**Background**

A two-engineer ocean-observation group at a university wants a crewless, solar-powered boat that crosses an ocean alone. It follows waypoints, takes pictures ahead and reports home. The group builds the boat in its own workshop, launches it and looks after it between voyages. One boat is needed a year.

**Goals**

- Steer by satellite position and report by satellite every 15 minutes.
- Reach 5 km/h in calm water, and hold it through a 14-hour night after a full charge.
- Carry on when weed or line fouls any one part of the drive or steering.
- Come upright without help after a capsize, from any heel.
- Stay afloat after a leak in any one place.
- Let a person in a boat alongside stop the drive by hand.

**Constraints**

- Power comes from two solar modules that the group already owns. Each gives 140 W at 17.7 V, measures 1500 x 668 x 46 mm and has four mounting holes at 643 x 944 mm. Total power is 280 W, and the boat's supply is 12 V.
- Mass ready for sea: 250 kg.
- It returns upright in a standard 20 ft container, 5.89 m long inside, with a door 2.34 m wide and 2.28 m high.
- Draught: 1.1 m at most, for the launching harbour.
- A harbour crane lifts it complete.
- Electrical enclosures meet IP67.
- It spends months in salt water, sun and drifting weed without service. Breaking waves will bury and roll it, and following seas will at times push it to 3 m/s.

**Design reasoning**

**What the sea asks of it**

- Cruising: 5 km/h is 1.39 m/s. I estimate the drag at 28 N, still to be tested.
- Steering: I size the rudder drives for full helm at 1.7 m/s and check survival at 3 m/s.
- Rolled over: I allow for 0.4 m of water on the deck, a pressure of 4 kPa.
- On its side: the keel carries its ballast as a cantilever. I double that load for slamming.
- Slamming: 5 g on the batteries.

**Decisions**

1. **The modules lie end to end, and the hull fits under them.** The row is 2 x 1500 + 5 = 3005 mm long. With steering aft and a pointed bow, the boat is 5.55 m long and 760 mm wide. Side by side, the modules need a beam of 1336 mm. Upside down, a flat deck resists righting with the cube of its beam, here (1336/760)³ = 5.4 times as much per metre, so that layout loses. The modules stand 65 mm above the deck, over two of the hatch lids and four angled plugs.

2. **The shell is flat 4 mm aluminium plate, welded.** Seven plate shapes, each used on both sides, make the shell. A moulded hull would need a mould for one boat. Frames and bulkheads stand every 500 mm along the parallel body. At 4 kPa a deck bay of 736 x 500 sees 0.447 x 0.004 x 500²/4² = 28 MPa. Welded 5052 yields at about 65 MPa.

3. **Three bulkheads make four rooms.** The hull holds about 0.71 m³. The largest room is 0.175 m² x 2.0 m = 0.35 m³. Flooded, it leaves 0.36 m³, which carries 370 kg. Four foam blocks in that room add reserve.

4. **The ballast hangs on a fin.** A 34 kg steel bulb sits about 0.87 m below the waterline. Ballast on the hull's floor, only 0.16 m down, would need about 180 kg for the same moment. The fin is 15 mm plate, swept aft so that weed slides off. On its side the boat loads the root with 34 x 9.81 x 0.706 = 235 N m, plus 22 N m from the fin itself. Doubled, that is 515 N m on 12,650 mm³, or 41 MPa. Inside, the root runs between two frames and is tied to four half floors.

5. **Two propellers run on pods with no rotating seal against the sea.** A motor inside the hull with a sealed shaft is simpler, but the seal wears for months and then leaks into the boat. Here six magnets in a dry bell pull six in a wet rotor through a 2.5 mm acetal wall.
   - Both propellers running need an estimated 0.5 N m at 735 rpm each; one alone needs 0.8 N m at 840 rpm. Each gearmotor gives 0.9 N m at 900 rpm, with a 1.8 N m peak.
   - The magnets slip at about 2.7 N m, which caps the shock that a jammed propeller sends to the gearbox. That torque puts 2700/243 = 11 MPa on the 12 mm shaft at its pin hole.
   - Acetal bushes with flanges take the thrust both ways.
   - The propellers are about 230 mm across, with swept blades, and turn opposite ways.

6. **Two rudders have separate motors in dry columns above the deck.** Steering by the propellers alone fails when one is fouled. Motors in the stern room would both drown in one leak. The fore column drives its rudder directly. The aft one works through a crank, a link and a tiller with equal 100 mm arms.
   - Full helm takes about 7 N m at 1.7 m/s. The drive gives 10 N m, 15 N m at peak, and turns at 15°/s.
   - At 3 m/s the load is about 21 N m. The motor can't turn the rudder then, and its brake slips at 22 N m, too close to an estimate: helm must be limited at speed, or the drive made stronger.
   - The link sees 22/(0.1 x cos 40°) = 290 N at the stop, or 3.6 MPa across its eye.
   - The stocks are 20 mm stainless in acetal bushes. At 1.7 m/s the aft blade takes 127 N, which puts 31 N m on the upper pin hole: 31,000/385 = 80 MPa. At 3 m/s and full helm it is 96,000/385 = 250 MPa. Stainless 316 yields at about 205 MPa, which does for the fore stock only, at 224 x 96/385 = 56 MPa; the aft one is duplex stainless 1.4462, which yields at about 450 MPa.

7. **The columns also carry the antennas.** A bent hood on top holds the satellite antenna and the whip, and shelters the camera. Radios and compass sit in a printed plastic box on deck. The stop switch is on the box's port wall, in a shroud, and opens the contactor that feeds propulsion and steering.

8. **The batteries carry the night.** Cruising takes 2 x 4 A x 12 V = 96 W, plus about 10 W for electronics. Fourteen hours use 1.5 kWh of the 2.56 kWh stored. Five hours of full sun return 1.4 kWh, so the boat can't hold 5 km/h day after day. Each module has its own regulator, so one failure leaves half the charging.

**How each family is made, for one boat**

- Hull, frames, brackets and lids: 5052-H32 plate, laser cut, bent where needed. Hatch coamings are faced and grooved after welding, because welding pulls them out of flat.
- Column and pod housings: 6061-T6, turned, then milled. Their O-ring grooves give 3 mm cord a 20% squeeze.
- Bushes and magnet cups: turned acetal, which runs wet without grease.
- Propellers, deck box and controller case: printed PA12, which needs no mould. The box lid's screw holes are 5.2 mm for M4, since lid and box shrink separately.
- Bulb: turned mild steel, painted.

**Bought parts and leads**

- Gearmotors, encoders, bearings, seals, magnets, batteries, regulators, speed controllers, radios, antennas, camera, bow lamp, zinc anodes and stainless fasteners.
- Leads pass the bulkheads close under the deck, through glands in welded bosses. Leads from the deck enter the hull through sealed M12 sockets.
- Pod leads run down the 22 mm strut bores. Slack in the stern room lets each plug come down with its pod.
- A 40 A fuse and a relay isolate the battery. A plug on deck arms the relay.

**Assembly and service**

1. Tack the shell from the fin outward; weld in bulkheads, frames, trays, rudder tube and struts; glue in the foam.
2. Weld on the decks with their finished coamings, then the stern bracket. Machine the column seats, test each room for leaks, paint, and bolt on the bulb.
3. Hang the rudders and build the columns upward. Fit shelf and hood.
4. Build each pod on the bench and bolt it under its strut.
5. Load batteries and electronics rack through the hatches. Close the lids, fit the deck box, then lower the array and plug it in.

The array covers two hatches, and the deck box stands on the third lid. To reach the batteries, undo ten screws and two plugs, lift the array off, then undo the lid's twenty screws.

**Against the brief**

| Target | Verdict |
|---|---|
| Waypoints, 15-minute reports | Equipment fitted; to be tested |
| 5 km/h | To be tested; rests on the drag estimate |
| 14-hour night | To be tested; on paper it takes 1.5 of 2.56 kWh |
| One fouled part | Two of each drive; to be tested at sea |
| Upright from any heel | Missed: it returns from an estimated 135°; beyond that it needs a wave. Foam-filled floats above the deck, clear of the modules' sun and the camera's view, must cure that, sized by righting sums out to 180°; they add weight and windage |
| One leak | Missed: three dry rooms have the volume, but trim isn't worked out, and a leak at a bulkhead's seam could flood two rooms. With both middle rooms flooded, 0.71 - 0.525 = 0.185 m³ lifts only 190 kg before foam. The four blocks add 0.09 m³, or 92 kg. That makes 282 kg for a boat of 276 kg, with next to nothing left for trim and floats, so the rack room needs foam too |
| Stop from alongside | Met from the port side, 0.14 m inside the deck's edge. The switch faces away from starboard, so that side needs a second one |
| Modules, 280 W, 12 V | Met: 2 x 140 = 280 W, holes at 643 x 944 mm, 12.8 V batteries |
| 250 kg | Missed: estimated 276 kg before floats and added foam, about 30% of it shell and deck plate. Thinning that to 3 mm saves only 276 x 0.3/4 = 21 kg: will the group accept a heavier boat? |
| Container | Met: 5.55 of 5.89 m long, 0.76 of 2.34 m wide, about 2.0 of 2.28 m high, with 0.28 m left for a cradle |
| Draught 1.1 m | Estimated 0.93 m; to be tested |
| Crane lift | Three eyes; the whole weight on one gives 2708/240 = 11 MPa in the eye; to be proof-loaded. Slanting slings would foul the antenna staff and bend the bow eyes, so it needs a spreader beam |
| IP67 | To be tested, enclosure by enclosure |
| 3 m/s following seas | On paper the aft stock holds, at 250 of 450 MPa, but its drive can't turn the rudder at full helm; to be tested |
| Months without service | Not shown: fatigue of the fin's root weld and the aft stock, anode life, bush wear and ageing in the sun must be worked out before release |

Weak spots remain. Breaking waves can put a full metre of water on the deck, which would give 70 MPa, above yield. It needs stiffeners before release; until then the hull gets a gentle air test, not an immersion test. At 5 g upward, a battery bends its strap to 564 x (2 x 335 - 290)/8/180 = 149 MPa, and more at the fuse's holes. 5052-H32 may yield at 160 MPa, so the straps must be thicker. The aft rudder's hinge still needs a proof load for 3 m/s at full helm.

Still to be done, as the model that follows shows none of it:

1. Size floats and foam together, with the trim, and draw them. The hull's release waits for this.
2. Draw the deck's stiffeners, thicker battery straps and a second stop switch, and settle on a helm limit or a stronger steering drive.
3. Add all of this to the weight, then get the group's answer on it before any plate is cut.

design.py (build123d, millimetres) builds the pieces and their assembly, and ends with product, the parts list, where each made piece names the folder of its shop programs. Its other words: bodies: what moves as one, the first standing still; joins: how the copies of a body hold; joints: a tree, each at 0 in the pose drawn; loops: pins that close a linkage; cables: drawn only; order: each copy with the way it comes from, and how far; show: about six seconds of the product at work; yearly: how many are made in a year; spec: the ratings, loads, sizes and flows of such a product; drives: what moves each axis; balances: it walks, flies, swims or balances. Part 1 of 4:

FILE: design.py
"""A crewless solar boat. x to starboard, y forward from the transom, z up from the underside of the ballast bulb."""

from collections import namedtuple
from math import atan2, cos, degrees, hypot, radians, sin, sqrt, tan

from build123d import *


BASE = (Align.CENTER, Align.CENTER, Align.MIN)
HANG = (Align.CENTER, Align.CENTER, Align.MAX)
SIDES = (1, -1)  # starboard, port
CLEAR = {3: 3.4, 4: 4.5, 5: 5.5, 6: 6.6, 8: 9, 10: 11}  # clearance holes
PITCH = {3: 0.5, 4: 0.7, 5: 0.8, 6: 1, 8: 1.25, 10: 1.5}
BLIND = 13  # depth of blind threads
Turned = namedtuple("Turned", "outside inside grooves")


def turned(outside, inside=None, grooves=()):
    """A round piece. Rows rise along z: (diameter, z), (diameter, z, chamfer) or (diameter, z, 0, radius of the arc that ends there).
    inside is one diameter for a plain bore; grooves are (root diameter, z, width)."""
    z0, z1 = outside[0][1], outside[-1][1]
    if not isinstance(inside, list):
        inside = [(inside, z0, 0.5), (inside, z1, 0.5)] if inside else [(0, z0), (0, z1)]

    def broken(rows, other):
        ring, out = [other[0], *rows, other[-1]], []
        for before, (d, z, *more), after in zip(ring, ring[1:], ring[2:]):
            if more and more[0]:
                for d2, z2, *_ in (before, after):
                    k = more[0] / hypot((d2 - d) / 2, z2 - z)
                    out.append((round(d + (d2 - d) * k, 3), round(z + (z2 - z) * k, 3), 0))
            else:
                out.append((d, z, more[1] if more else 0))
        return out

    return Turned(broken(outside, inside), broken(inside, outside), list(grooves))


def nose(d, z, flank, tip):
    """The rows of a blunt nose that closes a diameter from z on, in two arcs."""
    rise = sqrt((flank - tip) ** 2 - (flank - d / 2) ** 2)
    return [(d, z), (2 * (flank - d / 2) * tip / (flank - tip), z + rise * flank / (flank - tip), 0, flank), (0, z + rise + tip, 0, tip)]


def circle_of(d, count, first=0):
    """Evenly spaced places on a pitch circle."""
    return [(round(d / 2 * cos(radians(first + 360 * k / count)), 3), round(d / 2 * sin(radians(first + 360 * k / count)), 3)) for k in range(count)]


def corners(x, y):
    return [(x, y), (-x, y), (-x, -y), (x, -y)]


def mirrored(half):
    """A whole outline from its starboard half."""
    return [*half, *((-x, y) for x, y in half[::-1] if x)]


# ---------------------------------------------------------------- hull
DECK, SKIN = 1100, 4  # height of the deck
UNDER = DECK - SKIN
BEAM, DECK_EDGE = 760, 12  # the deck stands out past the inside of the shell
TUCK, AFT_KNUCKLE, MIDSHIPS, FORE_KNUCKLE, STEM = 250, 1150, 2650, 4150, 5290
TRANSOM_HALF, MID_HALF = 100, BEAM / 2 - DECK_EDGE
FLARE, DEADRISE = tan(radians(22)), tan(radians(20))
TRANSOM_CHINE, TUCK_CHINE, MID_CHINE = 60, 185, 230  # below the deck
FOREFOOT = STEM - (STEM - FORE_KNUCKLE) * FLARE * MID_CHINE / MID_HALF
STERN_LIP, STEM_BAR = 5, 8
KEEL_BAR = (6, 40)
FRAMES, BOW_FRAME, MID_BULKHEAD = (1650, 2650, 3150, 3650), 4600, 2150
KEEL_BAYS, KEEL_LENGTH = (1401, 1900, 2400, 3400, 3899), 494  # a bar in each bay but the fin's
KNEE_PLATE, KNEE_TAB = 6, (15, 115)  # a web under the stern eye's bracket, with a tab through the deck
FRAME_WEB, FRAME_FLOOR, FRAME_CORNER = 40, 240, 30
CABLE_WAY = UNDER - 58  # leads pass bulkheads and frames close under the deck
FOAM_TOP, FOAM_LENGTH, FOAM_BAYS = 120, 490, (2400, 3397)  # clear of the heat of the deck's seam

# A swept fin and a 34 kg steel bulb: the boat comes back from 135 degrees of heel, and rolls upright on a tenth of the work that capsizes it
FIN_PLATE, FIN_FAIRING, FIN_RISE, FIN_ROOT, FIN_TIP, KEEL_FLOORS, FLOOR_PLATE = 15, 30, 135, (2770, 3130), (2660, 2870), (2830, 3070), 6
BULB_D, BULB_FLAT, FIN_FOOT, BULB_HOLES, BULB_THREAD = 120, 44, (80, 230, 15), corners(24, 80), 18
BULB_Y, BULB_Z, BULB_BARREL, BULB_TAIL, BULB_NOSE = sum(FIN_TIP) / 2, BULB_D / 2, 240, (30, 170, 380), (130, 25)  # tail: diameter, length, radius; nose: its two radii
BULB = turned([(BULB_TAIL[0], -BULB_BARREL / 2 - BULB_TAIL[1]), (BULB_D, -BULB_BARREL / 2, 0, BULB_TAIL[2]), *nose(BULB_D, BULB_BARREL / 2, *BULB_NOSE)])

HATCH, HATCH_OPENING, HATCH_CORNER = (420, 430), (360, 370), 20
STERN_HATCH, RACK_Y, BATTERY_Y = 775, 1900, 3900
HATCHES = (STERN_HATCH, RACK_Y, BATTERY_Y)
COAMING, CORD, CORD_GROOVE, CORD_OUT = 12, 5, (6.5, 3.8), 5.75  # faced and grooved after welding; the lid lands on metal and squeezes the cord 24%, inside its screws
CORD_LINE = (HATCH_OPENING[0] + 2 * CORD_OUT, HATCH_OPENING[1] + 2 * CORD_OUT, HATCH_CORNER + CORD_OUT)
LID_TOP = DECK + COAMING + SKIN
HATCH_HOLES = sorted({(s * 195, 80 * k - 200) for s in SIDES for k in range(6)} | {(78 * k - 195, s * 200) for s in SIDES for k in range(6)})

# Every socket, gland and vent of the hull is screwed onto its own seal in a welded boss, tapped M16 x 1.5
BOSS, BOSS_HOLE, GLAND = (28, 10), 18, 16
SOCKET_TAIL, PLUG_AXIS, PLUG_REACH = 9, 24, 32  # IEC 61076-2 M12 sockets with angled plugs
DECK_SOCKETS = {"deck box": (100, 1560), "aft steering": (150, 1560), "fore steering": (200, 1560), "bow light": (250, 1560),  # under the array
                "aft module": (-30, 1198), "fore module": (-80, 1198), "arming": (-130, 1198)}  # in the open, ahead of the deck box
VENTS = [(-120, y) for y in (1080, 1560, 3000, 4220)]  # one for each room, and the port for its leak test
EYE_OUTER, EYE_BORE, EYE_RISE, EYE_FOOT, EYE_PLATE = 54, 30, 32, 44, 10
STERN_EYE, BOW_EYES = 20, [s * 120 for s in SIDES]  # the bow's pair passes the deck and laps on the bow frame
BOW_POST_Y, POST_D, POST_SEAT, POST_FLOOR, LAMP, LAMP_TOP = 5240, 24, 34, 14, (10, 30), 95
GROMMET_LIP, FRAME_GROMMET = 1.5, (30, 22)  # hole and bore
POST_LEAD, POST_LEAD_Z = 5, 7  # the lamp's lead leaves the boss aft and stays on deck
POST_RING_Z, POST_SCREW_Z, POST_NECK = POST_FLOOR + 5, POST_FLOOR + 13.5, 22  # an O-ring under a set screw
POST_BOSS = turned([(34, 0), (34, POST_SEAT, 1)], [(16, 0), (16, POST_FLOOR), (POST_D, POST_FLOOR), (POST_D, POST_SEAT, 1)])
BOW_POST = turned([(POST_D - 0.2, POST_FLOOR, 1), (POST_D - 0.2, POST_SEAT), (POST_D, POST_SEAT + 2), (POST_D, 110, 2)], [(10.1, POST_FLOOR), (10.1, LAMP_TOP), (0, LAMP_TOP), (0, 110)],
                  [(POST_D - 3.2, POST_RING_Z - 1.5, 3), (POST_NECK, POST_SCREW_Z - 2.5, 5)])

# ---------------------------------------------------------------- array
PANEL, PANEL_Y, PANEL_GAP, PANEL_UNDER = (668, 1500, 46), 1250, 5, DECK + 65
PANEL_CENTRES = [PANEL_Y + PANEL[1] / 2 + k * (PANEL[1] + PANEL_GAP) for k in (0, 1)]
PANEL_HOLES = corners(321.5, 472)  # the module's own mounting holes
PANEL_WALL, PANEL_LIP, PANEL_FLANGE, GLASS = 2, 10, 28, 4.5
CELL, CELL_GAP, JUNCTION_BOX, JUNCTION_Y = 154, 6, (100, 110, 28), -630
RAIL, RAIL_WALL, RAIL_LENGTH, RAIL_X = 40, 4, 2870, 336
RAIL_SECTION = [(0, 0), (RAIL, 0), (RAIL, RAIL_WALL), (RAIL_WALL, RAIL_WALL), (RAIL_WALL, RAIL), (0, RAIL)]
LUG, LUG_BOLT, LUG_HOLE, CLINCH_SEAT = (16, 20, 62), 42, 10, 8.7  # the lugs are tacked from the rails, and their holes leave 2 of float
LUG_LEDGE, LUG_LEAD, WIDE_WASHER, THICK_WASHER = (18, PANEL_UNDER - DECK - RAIL), (6, 10), (18, 1.6), (17, 3)  # the rail stands on a ledge; washers fill the gap beside it
LUG_X = RAIL_X + WIDE_WASHER[1]
LUGS = [20 + 708 * k for k in range(5)]  # along the rail
BEARER, BEARER_ARCH = (352, 64, 6), [(325, 0), (325, 18), (299, 44)]  # the rails' ends stop against it

# ---------------------------------------------------------------- stern bracket and rudders; heights from the deck
AFT_RUDDER_Y, AFT_MAST_Y, FORE_MAST_Y = -22, 320, 490
BRACKET_TOP, BRACKET_PLATE, BRACKET_WEB = 80, 8, 6
BRACKET_UNDER = BRACKET_TOP - BRACKET_PLATE
FACING, FACED_FROM = 2, 266  # the columns' seat is milled down to BRACKET_TOP after welding, and their pilots are reamed square to it
BRACKET_OUTLINE = [(20, -28), (76, 130), (76, 150), (48, 200), (48, 552)]
CROSS_PLATE_Y, CROSS_PLATE_HALF, LINK_WINDOW = 140, 124, (-113, -68, 36)
WEB_FROM, WEB_TO, WEB_DRAIN = (0, 30), (60, CROSS_PLATE_Y), (8, 88, 11)
POSTS, POST_HALF = (405, 543), 35
GUDGEON_R, GUDGEON_TOP = 21, -64.5
STOCK, SEAT, PIN = 20, 26, 6  # the holes for a stock, the seat of its bushes and seals, cross pins
STOCK_D = STOCK - 0.05
PILOT, BUSH_COLLAR, END_PLAY, GUDGEON_SEAT = 34, 3, 0.8, 25
BUSH_FLANGE = PILOT - 0.1
TIGHT, BUSH_PLAY = 0.1, 0.25  # a bush's press closes its bore by about as much, and a neighbour traps its flange
STOCK_BUSH = turned([(SEAT + TIGHT, -25, 0.8), (SEAT + TIGHT, 0), (BUSH_FLANGE, 0), (BUSH_FLANGE, BUSH_COLLAR)], STOCK + BUSH_PLAY)
GUDGEON_BUSH = turned([(GUDGEON_SEAT + TIGHT, -BRACKET_PLATE, 0.8), (GUDGEON_SEAT + TIGHT, 0), (BUSH_FLANGE, 0), (BUSH_FLANGE, BUSH_COLLAR)], STOCK + BUSH_PLAY)
SLEEVE, SLEEVE_LENGTH, SLEEVE_PINS = 30, 150, (30, 120)
HEAD_SLEEVE_Z = (GUDGEON_TOP + BUSH_COLLAR, BRACKET_UNDER - BUSH_COLLAR - END_PLAY)
AFT_SLEEVE_Z, FORE_SLEEVE_Z = -226, -425
RUDDER_TUBE_D, RUDDER_TUBE_Z = 38, (FORE_SLEEVE_Z + SLEEVE_LENGTH + 2 + BUSH_COLLAR, 8)
COLLAR = (32, 14)  # DIN 705; it keeps the fore stock from lifting and the bush above it from dropping
COLLAR_GAP = 1
COLLAR_Z = BRACKET_TOP - BUSH_COLLAR - COLLAR_GAP - COLLAR[1] / 2
BLADE, BLADE_TIP, CHORD, FAIRING, FAIRED_LAND, RUN_OUT = 10, -540, 228, 15, 2, 150  # edges are faired at 15 degrees to a land of 2
TILLER_Z, TILLER_PLATE, TILLER_ARM, TILLER_END = 10, 10, 100, 118
TILLER_ROD = (14, 56)
CRANK_HUB_Z, CRANK_PIN_Z = (TILLER_Z, BRACKET_TOP - BUSH_COLLAR - END_PLAY), 45
LINK_LENGTH, LINK_PLATE, LINK_WIDTH, LINK_EYE, LINK_SEAT, LINK_WASHER = AFT_MAST_Y - AFT_RUDDER_Y, 8, 14, 12, 14, 1.5
LINK_BUSH = turned([(LINK_SEAT + TIGHT, -LINK_PLATE, 0.5), (LINK_SEAT + TIGHT, 0), (18, 0), (18, LINK_WASHER)], 10 + BUSH_PLAY)
RUDDER_RANGE, RUDDER_STOP = 35, 40
# Blade outlines: (distance aft of the stock, height)
# Under water the aft blade reaches ahead of its stock: at full helm it takes 7 N m at 1.7 m/s and 21 at 3 m/s
AFT_BLADE_LEAD, AFT_BLADE_TRAIL = [(-85, -300), (-65, BLADE_TIP)], [(100, BLADE_TIP), (CHORD, -260)]
FORE_BLADE_TOP = FORE_SLEEVE_Z + SLEEVE_LENGTH - 3
FORE_BLADE_LEAD, FORE_BLADE_TRAIL = [(-70, FORE_BLADE_TOP), (-25, BLADE_TIP)], [(125, BLADE_TIP), (150, FORE_BLADE_TOP)]
# Each anode lies on bare metal: a welded pad that is masked from the paint, or a masked seat in a pod
AFT_ANODES, FORE_ANODE, FIN_ANODES = [(72, -102), (60, -330)], (60, -330), [(2890, -90), (2980, -90)]
ANODE, HULL_ANODE, ANODE_PAD = (32, 8), (70, 14), (40, 3)

# ---------------------------------------------------------------- steering columns; heights from the deck
MAST_TUBE, MAST_BORE, MAST_SEAT, MAST_Z = 76, 70, 71, (163, 406)
BLOCK, BLOCK_CORNERS, BASE_BLOCK_Z, TOP_BLOCK_Z, SPIGOT = 86, 116, 141, 421, 12
RING_ROOM, RING_GROOVE = 2.4, 4  # 3 mm cord, squeezed 20%
MAST_SPIGOT, RING_ROOT, SEAT_LENGTH = MAST_SEAT - 0.1, MAST_SEAT - 2 * RING_ROOM, SPIGOT + 2  # the tube's ends are bored for the spigots and their rings
PEDESTAL_TOP, PEDESTAL_FOOT, PEDESTAL_NECK = BASE_BLOCK_Z + 3, 8, 66
SEAL, SEAL_Z = 4, PEDESTAL_TOP - 9  # two lip seals stand on a shoulder
PEDESTAL = turned([(96, BRACKET_TOP), (96, BRACKET_TOP + PEDESTAL_FOOT, 0.5), (PEDESTAL_NECK - 0.1, BRACKET_TOP + PEDESTAL_FOOT), (PEDESTAL_NECK - 0.1, PEDESTAL_TOP, 0.5)],
                  [(SEAT, BRACKET_TOP, 0.5), (SEAT, BRACKET_TOP + 26), (23, BRACKET_TOP + 26), (23, SEAL_Z), (SEAT, SEAL_Z), (SEAT, PEDESTAL_TOP, 0.5)], [(58, BRACKET_TOP + PEDESTAL_FOOT, 16)])
FACE_RING = 57
FOOT_SCREWS, BLOCK_SCREWS, STOOL_SCREWS, TIE_RODS = circle_of(80, 4, 45), circle_of(45, 3), circle_of(56, 3, 60), corners(36, 36)
STOOL_Z = (MAST_Z[0] + SPIGOT, 234)
BASE_BLOCK = turned([(BLOCK_CORNERS, BASE_BLOCK_Z), (BLOCK_CORNERS, MAST_Z[0]), (MAST_SPIGOT, MAST_Z[0]), (MAST_SPIGOT, STOOL_Z[0], 1)],
                    [(PEDESTAL_NECK, BASE_BLOCK_Z, 0.5), (PEDESTAL_NECK, PEDESTAL_TOP), (SEAT, PEDESTAL_TOP), (SEAT, STOOL_Z[0], 0.5)], [(RING_ROOT, MAST_Z[0] + 4, RING_GROOVE)])
TOP_BLOCK = turned([(MAST_SPIGOT, MAST_Z[1] - SPIGOT, 1), (MAST_SPIGOT, MAST_Z[1]), (BLOCK_CORNERS, MAST_Z[1]), (BLOCK_CORNERS, TOP_BLOCK_Z)], None, [(RING_ROOT, MAST_Z[1] - 8, RING_GROOVE)])
MAST = turned([(MAST_TUBE, MAST_Z[0]), (MAST_TUBE, MAST_Z[1])], [(MAST_SEAT, MAST_Z[0], 1), (MAST_SEAT, MAST_Z[0] + SEAT_LENGTH), (MAST_BORE, MAST_Z[0] + SEAT_LENGTH),
                                                                 (MAST_BORE, MAST_Z[1] - SEAT_LENGTH), (MAST_SEAT, MAST_Z[1] - SEAT_LENGTH), (MAST_SEAT, MAST_Z[1], 1)])
BLOCK_SCREW_SEAT = STOOL_Z[0] - 5.5
STOOL_BORE, STOOL_PLATE, STOOL_WINDOW, STOOL_NOTCH = 48, 6, 19, (0, -24, 6)  # the window's roof clears the stop pin by 3, so the collar takes an upward load
STOOL = turned([(64, STOOL_Z[0], 0.5), (64, STOOL_Z[1], 0.5)], [(STOOL_BORE, STOOL_Z[0], 0.5), (STOOL_BORE, STOOL_Z[1] - STOOL_PLATE), (28, STOOL_Z[1] - STOOL_PLATE), (28, STOOL_Z[1], 0.3)])
COUPLING_Z, STOCK_TOP, STOP_PIN_Z, STOP_PIN = STOOL_Z[0] + BUSH_COLLAR, 196, 187, (8, 55)
COUPLING_D = STOOL_BORE - 2  # it backs the stop pin up to the stool's wall
COUPLING = turned([(COUPLING_D, COUPLING_Z, 0.5), (COUPLING_D, 198, 0.5), (29, 198), (29, 200), (22, 200), (22, 222, 0.5)], [(STOCK, COUPLING_Z, 0.5), (STOCK, STOCK_TOP), (12, STOCK_TOP), (12, 222, 0.5)])
STEERING_KEY = (4, 7.8)  # DIN 6885 keyway: width, and its floor from the axis
ENCODER_Z, ENCODER_HEIGHT = 200, 10
GEARHEAD, GEARHEAD_SCREWS, STEERING_MOTOR = 42, circle_of(35, 4, 45), 140  # 42 mm planetary face: four M4 on 35

AFT_STOCK = turned([(STOCK_D, AFT_SLEEVE_Z, 1), (STOCK_D, BRACKET_TOP + 10, 2)])
FORE_STOCK = turned([(STOCK_D, FORE_SLEEVE_Z, 1), (STOCK_D, STOCK_TOP, 1)])
STEERING_SHAFT = turned([(STOCK_D, TILLER_Z, 1), (STOCK_D, STOCK_TOP, 1)])
RUDDER_SLEEVE = turned([(SLEEVE, 0), (SLEEVE, SLEEVE_LENGTH)], STOCK)
HEAD_SLEEVE = turned([(SLEEVE, HEAD_SLEEVE_Z[0]), (SLEEVE, HEAD_SLEEVE_Z[1])], STOCK)
CRANK_HUB = turned([(SLEEVE, CRANK_HUB_Z[0]), (SLEEVE, CRANK_HUB_Z[1])], STOCK)
RUDDER_TUBE = turned([(RUDDER_TUBE_D, RUDDER_TUBE_Z[0]), (RUDDER_TUBE_D, RUDDER_TUBE_Z[1])], [(GUDGEON_SEAT, RUDDER_TUBE_Z[0], 0.5), (GUDGEON_SEAT, RUDDER_TUBE_Z[0] + 10), (24, RUDDER_TUBE_Z[0] + 10), (24, RUDDER_TUBE_Z[1])])

# ---------------------------------------------------------------- hood and antennas; heights from the deck
HOOD_Y, HOOD_LENGTH, HOOD_TOP, HOOD_HALF, HOOD_SIDE, HOOD_BEND, BEND_R = 440, 320, 505, 40, 124, 65, 5
SHELF_TOP, SHELF_SIDE, SHELF_INSET = TOP_BLOCK_Z + SKIN, 34, 20
SHELF_HALF = HOOD_HALF + (HOOD_TOP - SHELF_TOP) / tan(radians(HOOD_BEND)) - SKIN / sin(radians(HOOD_BEND))
HOOD_SCREW_DOWN, HOOD_SCREW_Y = 22, 110
SHELF_SLOT = (44, 405, 20, 60)
CAMERA, CAMERA_Y, CAMERA_SCREWS = (40, 44, 40), 566, [(s * 12, 0) for s in SIDES]
PUCK_Y, PUCK, PUCK_HOLE = 298, (50, 18), 12.5
STAFF_Y, STAFF_RAKE, STAFF = 410, 36, (20, 242)
STAFF_PAD = (64, 80, 8)  # under the hood's top
WHIP, WHIP_FROM, WHIP_BASE = (10, 470), 20, (12, 230)
TIES, TAPE = (32, 204, 230), (84, 38)
COAX_RUN, COAX_JOINT = [(-2, 450), (130, 520)], (11, 44)  # the whip's lead on the hood's side, as (down the slope, y), and its plugs
HOOD_TAPE, BAND = (62, 30, 0.5), (30, 0.6)  # tape over those plugs, and round the bundles of leads
MAST_BANDS, LANE, MAST_LANE, BEARER_LANE = (210, 260), 8, 10, 9

# ---------------------------------------------------------------- pods; z runs forward from the tail joint, y up
POD_X, POD_Y, POD_Z, POD_D = 160, 750, DECK - 390, 96
POD_SCREWS, POD_SCREW_SEAT = circle_of(86, 4), -10
TAIL_END, CUP_FLANGE, CARRIER_END, MOTOR_FACE, THRUST_MOTOR = -70, 5, 78, 90, 100
BELL_ROOM, CUP_BORE, NOSE_SEAT, SHAFT, SHAFT_SEAT = 75, 45, 56, 12, 18
STRUT_AT, STRUT, STRUT_TOP = 215, (30, 4), UNDER - 100
POD_FLAT, FOOT, FOOT_RING, FOOT_HOLES, POD_BOLT_SEAT, FOOT_BORE = 30, (72, 90, 12), 30, corners(29, 33), -26, 24
POD_PLUG, POD_ANODE_AT, POD_ANODE_SEAT = (19, 45), 130, 44.5
FOOT_Z, FOOT_NOTCH = POD_Z + POD_FLAT, FOOT[1] + 0.4
STRUT_Y, STRUT_FRAME = POD_Y + STRUT_AT, POD_Y + STRUT_AT + STRUT[0] / 2
SKEG_PLATE, SKEG_TOE, SKEG_NOSE = 8, 5, 160
NOSE_FROM, NOSE_RADII = 260, (75, 20)
NOSE = nose(POD_D, NOSE_FROM, *NOSE_RADII)
POD_NOSE = turned([(POD_D, CARRIER_END), *NOSE],
                  [(NOSE_SEAT, CARRIER_END, 1), (NOSE_SEAT, MOTOR_FACE + 1), (46, MOTOR_FACE + 1), (46, 228), (0, 228), (0, NOSE[-1][1])])
BULKHEAD_Z, BEARING, SPACER_LENGTH, MOTOR_SCREW_SEAT = 64, (15, 24, 5), 5.9, 71  # 6802; the outer rings keep 0.2 of float
BEARINGS_Z = (66, 66 + BEARING[2] + SPACER_LENGTH)
CARRIER = turned([(POD_D, CUP_FLANGE), (POD_D, CARRIER_END), (NOSE_SEAT - 0.1, CARRIER_END), (NOSE_SEAT - 0.1, MOTOR_FACE, 1)],
                 [(BELL_ROOM, CUP_FLANGE, 1), (BELL_ROOM, BULKHEAD_Z), (21.5, BULKHEAD_Z), (21.5, BEARINGS_Z[0]), (BEARING[1], BEARINGS_Z[0]), (BEARING[1], MOTOR_FACE - 2, 0.3), (25, MOTOR_FACE - 2), (25, MOTOR_FACE, 0.3)],
                 [(NOSE_SEAT - 2 * RING_ROOM, CARRIER_END + 4, RING_GROOVE)])
SPACER = turned([(BEARING[1] - 0.1, 0), (BEARING[1] - 0.1, SPACER_LENGTH)], [(21.5, 0), (21.5, SPACER_LENGTH)])
# Block magnets, north and south outward in turn: the flat floor of each slot sets a magnet's direction, and its flanks drive it
MAGNET, MAGNET_Z, POLES_ROUND, ROTOR_FLOOR, BELL_FLOOR = (6, 12, 25), 22, 6, 13, 27.3
SLOT, SLOT_CORNER = MAGNET[1] + 0.1, 3
CIRCLIP_Z, THRUST_KEY = BEARINGS_Z[1] + BEARING[2], (2, 5)  # DIN 471 groove, for a spiral ring without lugs; DIN 6885 keyway
BELL_D, BELL_BORE, IRON_D, IRON_END = 68, CUP_BORE + 7, 73, 52  # the iron keeps the magnets' field out of the aluminium housing, which would brake them
BACK_IRON = turned([(IRON_D, MAGNET_Z), (IRON_D, IRON_END)], [(BELL_D + 0.05, MAGNET_Z), (BELL_D + 0.05, IRON_END, 0.5)])
BELL = turned([(BELL_D, MAGNET_Z), (BELL_D, IRON_END), (IRON_D, IRON_END), (IRON_D, 62, 0.5), (17.5, 62), (17.5, BEARINGS_Z[0]), (BEARING[0], BEARINGS_Z[0]), (BEARING[0], 86, 0.5)],
              [(BELL_BORE, MAGNET_Z), (BELL_BORE, 56), (8, 56), (8, 86, 0.3)], [(14.3, CIRCLIP_Z, 1.1)])
CUP = turned([(POD_D, 0), (POD_D, CUP_FLANGE), (BELL_ROOM - 0.1, CUP_FLANGE), (BELL_ROOM - 0.1, 17, 1), (CUP_BORE + 5, 17), (CUP_BORE + 5, 54, 0.5)],
             [(CUP_BORE, 0, 0.5), (CUP_BORE, 51), (0, 51), (0, 54)], [(BELL_ROOM - 2 * RING_ROOM, CUP_FLANGE + 4, RING_GROOVE)])
TAIL_SPIGOT, WATER_HOLE = 4, (6, -33)
POD_TAIL = turned([(40, TAIL_END), (POD_D, -6, 0, 110), (POD_D, 0), (CUP_BORE - 0.1, 0), (CUP_BORE - 0.1, TAIL_SPIGOT, 0.5)], SHAFT_SEAT)
SHAFT_COLLAR = 2
SHAFT_BUSH = turned([(SHAFT_SEAT + TIGHT, -20, 0.8), (SHAFT_SEAT + TIGHT, 0), (26, 0), (26, SHAFT_COLLAR)], SHAFT + BUSH_PLAY)
# The wet rotor's magnets are potted in a can that is laser-welded to the rotor's flange, 7 away from them; the shaft's bore is blind, and the can runs 1.5 clear of the cup
ROTOR_D, ROTOR_END, ROTOR_PIN_Z, DRIVE_PIN = 40, MAGNET_Z + MAGNET[2], 10, (4, 22)
CAN_D, CAN_END, CAN_WELD, ROTOR_BORE_END = CUP_BORE - 3, 1.5, 15, 43
WET_ROTOR = turned([(22, TAIL_SPIGOT + SHAFT_COLLAR, 0.5), (22, CAN_WELD - 2), (CAN_D, CAN_WELD - 2), (CAN_D, CAN_WELD), (ROTOR_D - 0.05, CAN_WELD), (ROTOR_D - 0.05, ROTOR_END, 0.5)],
                   [(SHAFT, TAIL_SPIGOT + SHAFT_COLLAR, 0.5), (SHAFT, ROTOR_BORE_END - 1), (SHAFT - 0.2, ROTOR_BORE_END - 1), (SHAFT - 0.2, ROTOR_BORE_END), (0, ROTOR_BORE_END), (0, ROTOR_END)])
ROTOR_CAP = turned([(CAN_D, CAN_WELD), (CAN_D, ROTOR_END + CAN_END, 0.5)], [(ROTOR_D, CAN_WELD), (ROTOR_D, ROTOR_END + 0.2), (0, ROTOR_END + 0.2), (0, ROTOR_END + CAN_END)])
THRUST_WASHER, SHAFT_D = 2.5, SHAFT - 0.02
HUB_FACE = TAIL_END - SHAFT_COLLAR - END_PLAY - THRUST_WASHER
DRIVE_PIN_Z, SHAFT_SHOULDER, NUT_SEAT, HUB_END = -78, -109, -113, -127
PROP_SHAFT = turned([(8, -125, 1), (8, SHAFT_SHOULDER), (SHAFT_D, SHAFT_SHOULDER, 0.5), (SHAFT_D, ROTOR_BORE_END - 3, 0.5)], None, [(6.2, SHAFT_SHOULDER - 2.5, 2.5)])
PROP_PITCH, PROP_PLANE, HUB_D, BLADE_EDGE = 140, -93, 40, 1.4
BLADE_SECTIONS = [(12, 30, 9, 0), (35, 40, 7.5, 3), (60, 48, 6, 12), (82, 46, 4.5, 24), (100, 34, 3.5, 36), (114, 12, 2.5, 48)]  # radius, chord, thickness, skew

# ---------------------------------------------------------------- deck box
BOX_Y, BOX, BOX_CORNER, BOX_WALL, BOX_FLOOR, BOX_LID = 835, (334, 250, 55), 16, 4, 6, 23
BOX_Z, BOX_GASKET, BOX_GASKET_SET, BOX_RIM = DECK + 105, 3, 2, 6  # sponge, squeezed by a third when the lid's spigots land
BOX_SCREWS, BOX_BOSS, LID_SCREW_SEAT, LID_SPIGOT = [*corners(155, 113), (0, 113), (0, -113), (155, 0), (-155, 0)], 14, 8, 9
LID_HOLE = 5.2  # wide clearance for M4, as lid and box are printed apart and shrink unequally
SEALING_WASHER, WASHER_LIP, STAND_NUT_SEAT = (10, 1), 7.4, 6.4
LID_GRIP = (107, 32, 7, 8)  # finger recesses: x, length, height, rise
BOX_BELT, BOX_RIB, RIB_INSET, LID_RIDGE = (2, 10), 6, 22, (14, 240, 4)  # a belt under the seam, ribs beside the corners, a ridge along each end of the lid
STAND_Y, STAND, STAND_SHEET, STAND_DRAIN = 800, (356, 180), 3, (22, 20, 14)
BOX_RAIL, STAND_FLANGE = (25, 330), (376, 250, 6)
STAND_Z = LID_TOP + BOX_RAIL[0] + STAND_FLANGE[2]
STAND_SCREWS, STAND_HOLES = corners(140, 114), corners(130, 60)
BOX_HOLES = [(x, y + STAND_Y - BOX_Y) for x, y in STAND_HOLES]
BOX_GLANDS, BOX_MAIN_GLAND, GLAND_WALL = [(125, 100), (97, 100), (69, 100), (97, 72)], (38, 100), 3
STOP_SWITCH_AT, STOP_SWITCH, SHROUD = (60, 24), 16, (40, 30, 16)  # on the port wall, out of the way of seas from ahead, and sunk in a shroud
RADIOS = {"Satellite modem": ((80, -10), (52, 100, 20)), "GPS receiver": ((10, -10), (36, 70, 14)), "Compass": ((-70, -10), (30, 60, 12)),
          "Trial radio": ((-125, -35), (30, 60, 12)), "Terminal strip": ((-40, 72), (30, 70, 14))}
RADIO_BOSS, FOOT_PLATE, UNIT_FOOT, TERMINAL = 8, 3, 12, 6

# ---------------------------------------------------------------- trays, batteries and rack
BATTERY, BATTERY_POST, POST_HEIGHT, BATTERY_GRIP = (173, 306, 210), (55, 125), 15, (90, 15, 25, 15)  # the full envelope of BCI group 27
BATTERY_X, PACKER, PACKER_SET = BATTERY[0] / 2 + 0.5, [(0, 0), (5, 0), (5, 12), (1.5, 20), (0, 20)], 4.5  # bevelled rubber packers lead the cases in and take up their scatter
POCKET = (BATTERY_X + BATTERY[0] / 2 + PACKER_SET, BATTERY[1] / 2 + PACKER_SET)
BATTERY_STOP, CHOCK = (8, 20, 280), (20, 330)
TRAY, TRAY_Z, CHOCK_Y = (2 * (POCKET[0] + BATTERY_STOP[0] + SKIN), 500, 34), UNDER - FRAME_FLOOR, POCKET[1] + CHOCK[0] / 2
TRAYS = (MID_BULKHEAD - SKIN / 2 - TRAY[1] / 2, FORE_KNUCKLE - SKIN - TRAY[1] / 2)  # each lies on a frame and butts on a bulkhead
TIE_DOWNS = corners(BATTERY_X, CHOCK_Y)
BATTERY_Z = TRAY_Z + SKIN
STRAP, STRAP_PAD, PAD_SET, MAIN_FUSE = (30, 360, 6), (30, 290, 3), 2.5, (26, 76, 18)
RACK, PILLAR = (350, 360), (13, 60, 14)  # the pillars lift the rack above the waterline
RACK_Z = BATTERY_Z + CHOCK[0] + PILLAR[1] + SKIN
BILGE_AT = (50, 215)
REGULATOR, REGULATORS = (65, 140, 30), [(20, 80), (110, 80)]
SPEED_CONTROLLER, SPEED_CONTROLLERS = (44, 84, 20), [(-75, -108), (-130, -108)]
FUSE_BLOCK, FUSE_BLOCK_AT = (86, 130, 34), (-100, 85)
CONTACTOR, CONTACTOR_AT = (60, 74, 46), (-100, -23)
TWO_TERMINALS = [(0, -20), (0, 20)]
CONTROLLER_TERMINALS = [(0, -20), (-12, 18), (12, 18)]  # motor, supply, signal
FUSE_TERMINALS = [(-18, 40), (18, 40), (28, 15), (28, -8), (28, -36), (0, -36), (-28, -36)]  # plus, minus, two regulators, board, two pods
CONTACTOR_TERMINALS = [(0, 16), (-20, 16), (0, -16), (-20, -16), (20, 0)]  # two in, two out, coil and steering pole
BOARD, BOARD_AT, BOARD_LIFT = (160, 100, 1.6), (66, -80), 8
BOARD_HOLES = [*corners(75, 45), (0, 45), (0, -45)]
# Each of the board's plugs has a sealed socket above it in the case, whose angled plug points this way
PLUGS = {"supply": (-68, 22), "contactor": (-68, -14), "aft steering": (-35, 40), "fore steering": (24, 40), "bow light": (52, 40), "bilge": (68, 14),
         "port pod": (-48, -40), "starboard pod": (-21, -40), "deck box": (38, -40)}
PLUG_WAYS = {**dict.fromkeys(PLUGS, -90), "supply": 180, "contactor": 180, "bilge": 90}
CASE_ROOM, CASE_WALL, CASE_FLANGE, CASE_BOSS = (BOARD[0] + 8, BOARD[1] + 8, 45), 4, (15, 6), 8  # the board hangs in a case that is closed above and sealed on the rack
CASE_CORD, CASE_GROOVE, CASE_CORNER = 2.5, (3.2, 1.9), 4
CASE_LINE = (CASE_ROOM[0] + 6, CASE_ROOM[1] + 6, CASE_CORNER + 3)
CASE_HOLES = [*corners(CASE_ROOM[0] / 2 + 9.5, 40), *corners(40, CASE_ROOM[1] / 2 + 9.5)]
AFT_GLANDS, MID_GLANDS = (POD_X, -POD_X), (-150, -200, -250)  # the pods' leads; battery minus, battery plus and the arming lead


# ================================================================ shapes that several pieces share
def half_section(piece):
    ring = [(d / 2, z, r) for d, z, r in piece.outside + piece.inside[::-1]]
    with BuildSketch(Plane.XZ) as section:
        with BuildLine():
            for a, b in zip(ring, ring[1:] + ring[:1]):
                if b[2]:
                    RadiusArc(a[:2], b[:2], -b[2])
                elif a[:2] != b[:2]:
                    Line(a[:2], b[:2])
        make_face()
        for root, z, width in piece.grooves:
            with Locations((root / 2, z)):
                Rectangle(BLOCK, width, align=Align.MIN, mode=Mode.SUBTRACT)
    return section.sketch


def round_piece(piece):
    with BuildPart() as p:
        revolve(half_section(piece), Axis.Z)
    return p.part


def drill(places, d, z0, z1):
    """Holes along z, from z0 to z1."""
    with Locations(*[(x, y, min(z0, z1)) for x, y in places]):
        Cylinder(d / 2, abs(z1 - z0), align=BASE, mode=Mode.SUBTRACT)


def tap_depths(d, deep):
    """A blind thread is drilled three pitches deeper."""
    return round(d - PITCH[d], 1), deep + 3 * PITCH[d]


def tap(places, d, face, deep, way=-1):
    """Blind tapped holes in a face at z."""
    core, drilled = tap_depths(d, deep)
    drill(places, d, face, face + way * deep)
    drill(places, core, face, face + way * drilled)


def cross_drill(heights, d):
    """Holes along x through the axis."""
    with Locations(*[Plane((0, 0, z), z_dir=(1, 0, 0)) for z in heights]):
        Cylinder(d / 2, 2 * POD_D, mode=Mode.SUBTRACT)


def ring_groove(plane, d):
    """The outline of an O-ring's groove in a face."""
    with BuildSketch(plane) as groove:
        Circle((d + RING_GROOVE) / 2)
        Circle((d - RING_GROOVE) / 2, mode=Mode.SUBTRACT)
    return groove.sketch


def polygon(points, mode=Mode.ADD):
    """A face from corners in either order."""
    area = sum(a[0] * b[1] - b[0] * a[1] for a, b in zip(points, [*points[1:], points[0]]))
    return Polygon(*(points if area > 0 else points[::-1]), align=None, mode=mode)


def rounded(points, radius, which=None):
    """An outline with all its corners, or those of the given numbers, rounded."""
    with BuildSketch() as outline:
        polygon(points)
        chosen = points if which is None else [points[k] for k in which]
        fillet([v for v in outline.vertices() if any(hypot(v.X - x, v.Y - y) < 0.01 for x, y in chosen)], radius)
    return outline.sketch


def channel(half, side, bend, sheet, radius):
    """The section of a sheet with both sides bent down: its top on z = 0, sizes to the outer mould lines."""
    along, inward = Vector(cos(radians(bend)), -sin(radians(bend))), Vector(-sin(radians(bend)), -cos(radians(bend)))
    tip = Vector(half, 0) + along * side
    points = mirrored([(half, 0), tuple(tip)[:2], tuple(tip + inward * sheet)[:2], (half - sheet * tan(radians(bend / 2)), -sheet)])
    with BuildSketch(Plane.XZ) as section:
        polygon(points)
        fillet([v for v in section.vertices() if abs(v.Y) < 0.01], radius + sheet)
        fillet([v for v in section.vertices() if abs(v.Y + sheet) < 0.01 and abs(abs(v.X) - points[3][0]) < 0.01], radius)
    return section.sketch


# ================================================================ hull
def between(y, stations):
    for (y0, a), (y1, b) in zip(stations, stations[1:]):
        if y <= y1:
            return a + (b - a) * (y - y0) / (y1 - y0)


def half_beam(y):
    return between(y, [(0, TRANSOM_HALF), (AFT_KNUCKLE, MID_HALF), (FORE_KNUCKLE, MID_HALF), (STEM, 0)])


def sheer(y):
    return Vector(half_beam(y), y, UNDER)


def chine(y):
    depth = between(y, [(0, TRANSOM_CHINE), (TUCK, TUCK_CHINE), (AFT_KNUCKLE, MID_CHINE), (STEM, MID_CHINE)])
    return Vector(half_beam(y) - FLARE * depth, y, UNDER - depth)


def keel(y):
    return Vector(0, y, chine(y).Z - DEADRISE * chine(y).X)


def station(y):
    """The inside of the shell at y, as (x, z) from the deck's underside."""
    return mirrored([(p.X, p.Z - UNDER) for p in (sheer(y), chine(y), keel(y))])


SHELL = {  # inner corners of the starboard plates; a port plate is the same one turned over
    "Tuck plate": [keel(0), keel(TUCK), chine(TUCK), chine(0)],
    "Run plate": [keel(TUCK), keel(AFT_KNUCKLE), chine(AFT_KNUCKLE), chine(TUCK)],
    "Bottom plate": [keel(AFT_KNUCKLE), keel(FORE_KNUCKLE), chine(FORE_KNUCKLE), chine(AFT_KNUCKLE)],
    "Forefoot plate": [keel(FORE_KNUCKLE), keel(FOREFOOT), chine(FORE_KNUCKLE)],
    "Quarter plate": [sheer(AFT_KNUCKLE), sheer(0), chine(0), chine(TUCK), chine(AFT_KNUCKLE)],
    "Side plate": [sheer(FORE_KNUCKLE), sheer(AFT_KNUCKLE), chine(AFT_KNUCKLE), chine(FORE_KNUCKLE)],
    "Bow plate": [sheer(STEM), sheer(FORE_KNUCKLE), chine(FORE_KNUCKLE), chine(FOREFOOT)],
}


def plane_of(name):
    a, b, c = SHELL[name][:3]
    return Plane(a, x_dir=b - a, z_dir=(b - a).cross(c - b))


def both_sides(plane, thickness=SKIN):
    """The place of a starboard plate, and of the same plate turned over on the port side."""
    flip = lambda v: Vector(-v.X, v.Y, v.Z)
    return [plane.location, Plane(flip(plane.origin + plane.z_dir * thickness), x_dir=flip(plane.x_dir), z_dir=-flip(plane.z_dir)).location]


def shell_plate(name, tubes=(), slots=()):
    """A flat plate of the shell, with an oval for each upright tube (x, y, diameter) that passes it, and half of each slot (width, from y, to y) along the keel."""
    plane = plane_of(name)
    with BuildPart() as p:
        with BuildSketch():
            polygon([tuple(plane.to_local_coords(c))[:2] for c in SHELL[name]])
            for x, y, d in tubes:
                n = plane.z_dir
                middle = plane.origin + n * SKIN / 2
                at = plane.to_local_coords(Vector(x, y, middle.Z - (n.X * (x - middle.X) + n.Y * (y - middle.Y)) / n.Z))
                with Locations((at.X, at.Y)):
                    Ellipse((d + SKIN * hypot(n.X, n.Y)) / 2 / abs(n.Z) + 0.2, d / 2 + 0.3, rotation=degrees(atan2(plane.y_dir.Z, plane.x_dir.Z)), mode=Mode.SUBTRACT)
            for width, y0, y1 in slots:
                with Locations(((y0 + y1) / 2 - plane.origin.Y, 0)):
                    Rectangle(y1 - y0 + 0.6, (width + 0.4) / abs(plane.z_dir.Z), mode=Mode.SUBTRACT)
        extrude(amount=SKIN)
    return p.part


def make_tuck_plate():
    return shell_plate("Tuck plate")


def make_run_plate():
    return shell_plate("Run plate", [(POD_X, STRUT_Y, STRUT[0]), (0, FORE_MAST_Y, RUDDER_TUBE_D)])


def make_bottom_plate():
    return shell_plate("Bottom plate", slots=[(FIN_PLATE, *FIN_ROOT)])


def make_forefoot_plate():
    return shell_plate("Forefoot plate")


def make_quarter_plate():
    return shell_plate("Quarter plate")


def make_side_plate():
    return shell_plate("Side plate")


def make_bow_plate():
    return shell_plate("Bow plate")


STEM_LINE = sheer(STEM) - chine(FOREFOOT)
STEM_LENGTH = round(STEM_LINE.length) - 6
KEEL_Z = keel(MIDSHIPS).Z


def make_stem_bar():
    with BuildPart() as p:
        Cylinder(STEM_BAR / 2, STEM_LENGTH, align=BASE)
    return p.part


def make_keel_bar():
    with BuildPart() as p:
        Box(*KEEL_BAR, KEEL_LENGTH)
    return p.part


def bulkhead(y, glands=()):
    """A full section, with a hole behind the boss of each gland."""
    with BuildPart() as p:
        with BuildSketch():
            polygon(station(y))
        extrude(amount=SKIN)
        for x in glands:
            drill([(x, CABLE_WAY - UNDER)], BOSS_HOLE, 0, SKIN)
    return p.part


def make_boss():
    with BuildPart() as p:
        Cylinder(BOSS[0] / 2, BOSS[1], align=BASE)
        drill([(0, 0)], GLAND, 0, BOSS[1])
    return p.part


def make_transom():
    return bulkhead(0)


def make_aft_bulkhead():
    return bulkhead(AFT_KNUCKLE, AFT_GLANDS)


def make_mid_bulkhead():
    return bulkhead(MID_BULKHEAD, MID_GLANDS)


def make_fore_bulkhead():
    return bulkhead(FORE_KNUCKLE)


def frame(y, opening, holes=()):
    """A ring frame: the section at y less its opening, lead holes and limber holes."""
    with BuildPart() as p:
        with BuildSketch():
            polygon(station(y))
            add(rounded(mirrored(opening), FRAME_CORNER), mode=Mode.SUBTRACT)
            floor = keel(y).Z - UNDER
            with Locations(*[(s * 35, floor + 35 * DEADRISE) for s in SIDES]):
                Circle(10, mode=Mode.SUBTRACT)
        extrude(amount=SKIN)
        for x in holes:
            drill([(x, CABLE_WAY - UNDER)], FRAME_GROMMET[0], 0, SKIN)
    return p.part


def web_line(y, depth):
    """The inner edge of a frame's side at that depth."""
    return (round(half_beam(y) - FLARE * depth - FRAME_WEB), -depth)


def make_frame():
    return frame(MIDSHIPS, [web_line(MIDSHIPS, FRAME_WEB), web_line(MIDSHIPS, 205), (195, -FRAME_FLOOR)])


def make_tuck_frame():
    return frame(TUCK, [web_line(TUCK, FRAME_WEB), web_line(TUCK, 160)])


def make_strut_frame():
    return frame(STRUT_FRAME, [(120, -FRAME_WEB), (120, -225)], holes=AFT_GLANDS)


def make_bow_frame():
    return frame(BOW_FRAME, [web_line(BOW_FRAME, FRAME_WEB), web_line(BOW_FRAME, 205)])


def make_stern_knee():
    """On the centre line from the transom to the tuck frame: it carries the stern eye's load into the bottom."""
    with BuildPart() as p:
        with BuildSketch():
            polygon([*((y, keel(y).Z - UNDER + KNEE_PLATE / 2 * DEADRISE) for y in (SKIN, TUCK)), (TUCK, 0),
                     (KNEE_TAB[1], 0), (KNEE_TAB[1], SKIN), (KNEE_TAB[0], SKIN), (KNEE_TAB[0], 0), (SKIN, 0)])
        extrude(amount=KNEE_PLATE)
    return p.part


def hatch_opening(y):
    with Locations((0, y)):
        RectangleRounded(*HATCH_OPENING, HATCH_CORNER, mode=Mode.SUBTRACT)


def make_stern_deck():
    with BuildPart() as p:
        with BuildSketch():
            add(rounded(mirrored([(TRANSOM_HALF + DECK_EDGE, -STERN_LIP), (BEAM / 2, AFT_KNUCKLE)]), 8, (0, 3)))
            hatch_opening(STERN_HATCH)
            with Locations((0, sum(KNEE_TAB) / 2)):
                Rectangle(KNEE_PLATE + 0.6, KNEE_TAB[1] - KNEE_TAB[0] + 0.6, mode=Mode.SUBTRACT)
        extrude(amount=SKIN)
        drill(VENTS[:1], BOSS_HOLE, 0, SKIN)
        drill([(0, FORE_MAST_Y)], RUDDER_TUBE_D + 0.4, 0, SKIN)
    return p.part


def middle_deck(aft, hatch, holes):
    """Half of the parallel body's deck, from its aft edge."""
    with BuildPart() as p:
        with BuildSketch():
            Rectangle(BEAM, MIDSHIPS - AFT_KNUCKLE, align=(Align.CENTER, Align.MIN))
            hatch_opening(hatch - aft)
        extrude(amount=SKIN)
        drill([(x, y - aft) for x, y in holes], BOSS_HOLE, 0, SKIN)
    return p.part


def make_rack_deck():
    return middle_deck(AFT_KNUCKLE, RACK_Y, [*DECK_SOCKETS.values(), VENTS[1]])


def make_battery_deck():
    return middle_deck(MIDSHIPS, BATTERY_Y, [VENTS[2]])


def make_foredeck():
    with BuildPart() as p:
        with BuildSketch():
            add(rounded(mirrored([(BEAM / 2, 0), (0, (STEM - FORE_KNUCKLE) * BEAM / 2 / MID_HALF)]), DECK_EDGE, (1,)))
            with Locations(*[(x, BOW_FRAME - FORE_KNUCKLE) for x in BOW_EYES]):
                Rectangle(EYE_OUTER + 1, EYE_PLATE + 1, align=(Align.CENTER, Align.MIN), mode=Mode.SUBTRACT)
        extrude(amount=SKIN)
        drill([(VENTS[3][0], VENTS[3][1] - FORE_KNUCKLE)], BOSS_HOLE, 0, SKIN)
    return p.part


def hatch_plate(thickness, holes, opening=True):
    with BuildPart() as p:
        with BuildSketch():
            RectangleRounded(*HATCH, 15)
            if opening:
                hatch_opening(0)
        extrude(amount=thickness)
        drill(HATCH_HOLES, holes, 0, thickness)
    return p.part


def cord_groove(line, groove, z):
    """The outline of a groove about a rounded rectangle."""
    (w, l, r), width = line, groove[0]
    with BuildSketch(Plane.XY.offset(z)) as outline:
        RectangleRounded(w + width, l + width, r + width / 2)
        RectangleRounded(w - width, l - width, r - width / 2, mode=Mode.SUBTRACT)
    return outline.sketch


def make_coaming():
    with BuildPart() as p:
        add(hatch_plate(COAMING, 6))
        extrude(cord_groove(CORD_LINE, CORD_GROOVE, COAMING), amount=-CORD_GROOVE[1], mode=Mode.SUBTRACT)
    return p.part


def make_hatch_lid():
    return hatch_plate(SKIN, CLEAR[6], opening=False)


FOAM = [(KEEL_BAR[0] / 2, -FOAM_TOP), (KEEL_BAR[0] / 2, KEEL_Z - UNDER + KEEL_BAR[0] / 2 * DEADRISE), (chine(MIDSHIPS).X, -MID_CHINE), (MID_HALF - FLARE * FOAM_TOP, -FOAM_TOP)]


def make_foam_block():
    """Closed-cell reserve buoyancy for half a bay."""
    with BuildPart() as p:
        with BuildSketch():
            polygon(FOAM)
        extrude(amount=FOAM_LENGTH / 2, both=True)
    return p.part


def make_lifting_eye():
    with BuildPart() as p:
        with BuildSketch():
            polygon(mirrored([(EYE_FOOT / 2, 0), (EYE_FOOT / 2, EYE_RISE)]))
            with Locations((0, EYE_RISE)):
                Circle(EYE_OUTER / 2)
                Circle(EYE_BORE / 2, mode=Mode.SUBTRACT)
        extrude(amount=EYE_PLATE)
    return p.part


def make_bow_eye():
    with BuildPart() as p:
        with BuildSketch():
            polygon(mirrored([(EYE_OUTER / 2, -SKIN - FRAME_WEB), (EYE_OUTER / 2, EYE_RISE)]))
            with Locations((0, EYE_RISE)):
                Circle(EYE_OUTER / 2)
                Circle(EYE_BORE / 2, mode=Mode.SUBTRACT)
        extrude(amount=EYE_PLATE)
    return p.part


def make_post_boss():
    with BuildPart() as p:
        revolve(half_section(POST_BOSS), Axis.Z)
        with Locations(Plane((0, 0, POST_SCREW_Z), z_dir=(0, -1, 0))):
            Cylinder(2, POST_D, align=BASE, mode=Mode.SUBTRACT)
        with Locations(Plane((0, 0, POST_LEAD_Z), z_dir=(0, -1, 0))):
            Cylinder(POST_LEAD / 2, POST_D, align=BASE, mode=Mode.SUBTRACT)
    return p.part


def make_bow_post():
    return round_piece(BOW_POST)

# ================================================================ array
def make_panel_frame():
    w, l, h = PANEL
    with BuildPart() as p:
        Box(w, l, h, align=BASE)
        with Locations((0, 0, PANEL_WALL)):
            Box(w - 2 * PANEL_WALL, l - 2 * PANEL_WALL, h - 2 * PANEL_WALL - GLASS - 1, align=BASE, mode=Mode.SUBTRACT)
            Box(w - 2 * PANEL_LIP, l - 2 * PANEL_LIP, h, align=BASE, mode=Mode.SUBTRACT)
        with Locations((0, 0, h - 1)):  # the groove for the glass
            Box(w - 2 * PANEL_WALL, l - 2 * PANEL_WALL, GLASS, align=HANG, mode=Mode.SUBTRACT)
        Box(w - 2 * PANEL_FLANGE, l - 2 * PANEL_FLANGE, PANEL_WALL, align=BASE, mode=Mode.SUBTRACT)
        drill(PANEL_HOLES, CLEAR[8], 0, PANEL_WALL)
    return p.part


def make_panel_laminate():
    w, l, h = PANEL
    with BuildPart() as p:
        with Locations((0, 0, h - 1)):
            Box(w - 2 * PANEL_WALL, l - 2 * PANEL_WALL, GLASS, align=HANG)
        with Locations((0, JUNCTION_Y, h - 1 - GLASS)):
            Box(*JUNCTION_BOX, align=HANG)
    return p.part


def make_cell_string():
    length = PANEL[1] - 2 * PANEL_LIP - 2 * CELL_GAP
    with BuildPart() as p:
        Box(CELL, length, 0.8, align=BASE)
    return p.part


RAIL_PANEL_HOLES = [c + y - PANEL_Y for c in PANEL_CENTRES for x, y in PANEL_HOLES if x > 0]


def rail(side):
    """An angle with its corner on the y axis, one leg under the modules and one hanging outboard."""
    with BuildPart() as p:
        with BuildSketch(Plane.XZ):
            polygon([(-side * x, -z) for x, z in RAIL_SECTION])
        extrude(amount=-RAIL_LENGTH)
        drill([(side * (PANEL_HOLES[0][0] - RAIL_X), y) for y in RAIL_PANEL_HOLES], CLEAR[8], -RAIL_WALL, 0)
        with Locations(*[Plane((0, y, DECK + LUG_BOLT - PANEL_UNDER), z_dir=(1, 0, 0)) for y in LUGS]):
            Cylinder(CLINCH_SEAT / 2, 2 * RAIL_WALL, mode=Mode.SUBTRACT)  # seats of M6 clinch nuts
    return p.part


def make_starboard_rail():
    return rail(1)


def make_port_rail():
    return rail(-1)


def make_panel_lug():
    """Its x runs outboard from the face beside the rail."""
    (thick, length, height), (ledge, seat) = LUG, LUG_LEDGE
    with BuildPart() as p:
        with BuildSketch():
            polygon([(-ledge, 0), (thick, 0), (thick, height), (LUG_LEAD[0], height), (0, height - LUG_LEAD[1]), (0, seat), (-ledge, seat)])
        extrude(amount=length)
        with Locations(Plane((0, LUG_BOLT, length / 2), z_dir=(1, 0, 0))):
            Cylinder(LUG_HOLE / 2, thick, align=BASE, mode=Mode.SUBTRACT)
    return p.part


def make_bearer():
    half, height, plate = BEARER
    with BuildPart() as p:
        with BuildSketch():
            add(rounded(mirrored([(half, 0), (half, height)]), 4, (1, 2)))
            polygon(mirrored(BEARER_ARCH), Mode.SUBTRACT)
        extrude(amount=plate)
    return p.part


# ================================================================ stern bracket
BRACKET_SCREWS = [(x, y + at) for at in (AFT_MAST_Y, FORE_MAST_Y) for x, y in FOOT_SCREWS]
BRACKET_PILOTS = [(0, AFT_MAST_Y), (0, FORE_MAST_Y)]  # the rudder tube is reamed through the fore one
WEB_LENGTH = hypot(WEB_TO[0] - WEB_FROM[0], WEB_TO[1] - WEB_FROM[1])


def bracket_outline():
    with BuildSketch() as outline:
        add(rounded(mirrored(BRACKET_OUTLINE), 8, (1, 2, 3, 4, 5, 6, 7, 8)))
        with Locations((0, AFT_RUDDER_Y)):
            Circle(GUDGEON_R)
    return outline.sketch


def make_bracket_top():
    with BuildPart() as p:
        extrude(bracket_outline(), amount=BRACKET_PLATE + FACING)
        with Locations((0, FACED_FROM, BRACKET_PLATE)):
            Box(BEAM, BEAM, FACING, align=(Align.CENTER, Align.MIN, Align.MIN), mode=Mode.SUBTRACT)
        drill([(0, AFT_RUDDER_Y)], GUDGEON_SEAT, 0, BRACKET_PLATE + FACING)
        drill(BRACKET_PILOTS, PILOT, 0, BRACKET_PLATE)
        drill(BRACKET_SCREWS, 6, 0, BRACKET_PLATE)
    return p.part


def make_bracket_web():
    with BuildPart() as p:
        Box(WEB_LENGTH, BRACKET_UNDER, BRACKET_WEB, align=Align.MIN)
        drill([WEB_DRAIN[1:]], WEB_DRAIN[0], 0, BRACKET_WEB)
    return p.part


def make_cross_plate():
    x0, x1, height = LINK_WINDOW
    with BuildPart() as p:
        with BuildSketch():
            add(rounded(mirrored([(CROSS_PLATE_HALF, 0), (CROSS_PLATE_HALF, BRACKET_UNDER)]), 4, (1, 2)))
            add(rounded([(x0, 0), (x1, 0), (x1, height), (x0, height)], 4, (2, 3)), mode=Mode.SUBTRACT)
            with Locations((100, 34)):
                Circle(7, mode=Mode.SUBTRACT)  # lashing hole
        extrude(amount=BRACKET_WEB)
    return p.part


def make_bracket_post():
    with BuildPart() as p:
        Box(2 * POST_HALF, BRACKET_UNDER, BRACKET_WEB, align=(Align.CENTER, Align.MIN, Align.MIN))
    return p.part


def make_gudgeon():
    with BuildPart() as p:
        with BuildSketch():
            Circle(GUDGEON_R)
            polygon(mirrored([(GUDGEON_R, 0), (GUDGEON_R, -AFT_RUDDER_Y)]))
        extrude(amount=BRACKET_PLATE)
        drill([(0, 0)], GUDGEON_SEAT, 0, BRACKET_PLATE)
    return p.part


# ================================================================ rudders
BLADE_NOTCH = GUDGEON_R + 4


def faired_edge(a, b, plate, angle):
    """The section, at a, of the two wedges that are ground off the edge from a to b, which has the metal on its left."""
    run = Vector(*b) - Vector(*a)
    with BuildSketch(Plane(Vector(*a), x_dir=(-run.Y, run.X, 0), z_dir=run)) as wedges:
        for face, way in ((0, 1), (plate, -1)):
            deep = (plate - FAIRED_LAND) / 2
            polygon([(0, face), (deep / tan(radians(angle)), face), (0, face + way * deep)])
    return wedges.sketch, run


def blade(outline, edges, anodes, plate=BLADE, angle=FAIRING):
    with BuildPart() as p:
        with BuildSketch():
            polygon(outline)
        extrude(amount=plate)
        for a, b in edges:
            wedges, run = faired_edge(a, b, plate, angle)
            extrude(wedges, amount=run.length, dir=run.normalized(), mode=Mode.SUBTRACT)
        drill(anodes, 6, 0, plate)
    return p.part


def run_out(edge, before=RUN_OUT, after=RUN_OUT):
    """An edge drawn on past its ends, where its bevels run out."""
    a, b = (Vector(*end) for end in edge)
    way = (b - a).normalized()
    return [tuple(a - way * before)[:2], tuple(b + way * after)[:2]]


AFT_BLADE = [(CHORD, TILLER_Z), (SLEEVE / 2, TILLER_Z), (SLEEVE / 2, GUDGEON_TOP + 6), (BLADE_NOTCH, GUDGEON_TOP + 6), (BLADE_NOTCH, AFT_SLEEVE_Z + SLEEVE_LENGTH),
             (SLEEVE / 2, AFT_SLEEVE_Z + SLEEVE_LENGTH), (SLEEVE / 2, AFT_SLEEVE_Z), (-SLEEVE / 2, AFT_SLEEVE_Z), (-SLEEVE / 2, AFT_SLEEVE_Z - 20), *AFT_BLADE_LEAD, *AFT_BLADE_TRAIL]
FORE_BLADE = [*FORE_BLADE_LEAD, *FORE_BLADE_TRAIL, (SLEEVE / 2, FORE_BLADE_TOP), (SLEEVE / 2, FORE_SLEEVE_Z), (-SLEEVE / 2, FORE_SLEEVE_Z), (-SLEEVE / 2, FORE_BLADE_TOP)]
AFT_BEVELS, FORE_BEVELS = [run_out(AFT_BLADE_LEAD), run_out(AFT_BLADE_TRAIL)], [run_out(FORE_BLADE_LEAD), run_out(FORE_BLADE_TRAIL)]


def make_aft_blade():
    return blade(AFT_BLADE, AFT_BEVELS, AFT_ANODES)


def make_fore_blade():
    return blade(FORE_BLADE, FORE_BEVELS, [FORE_ANODE])


def make_anode_pad():
    with BuildPart() as p:
        Cylinder(ANODE_PAD[0] / 2, ANODE_PAD[1], align=BASE)
        drill([(0, 0)], CLEAR[6], 0, ANODE_PAD[1])
    return p.part
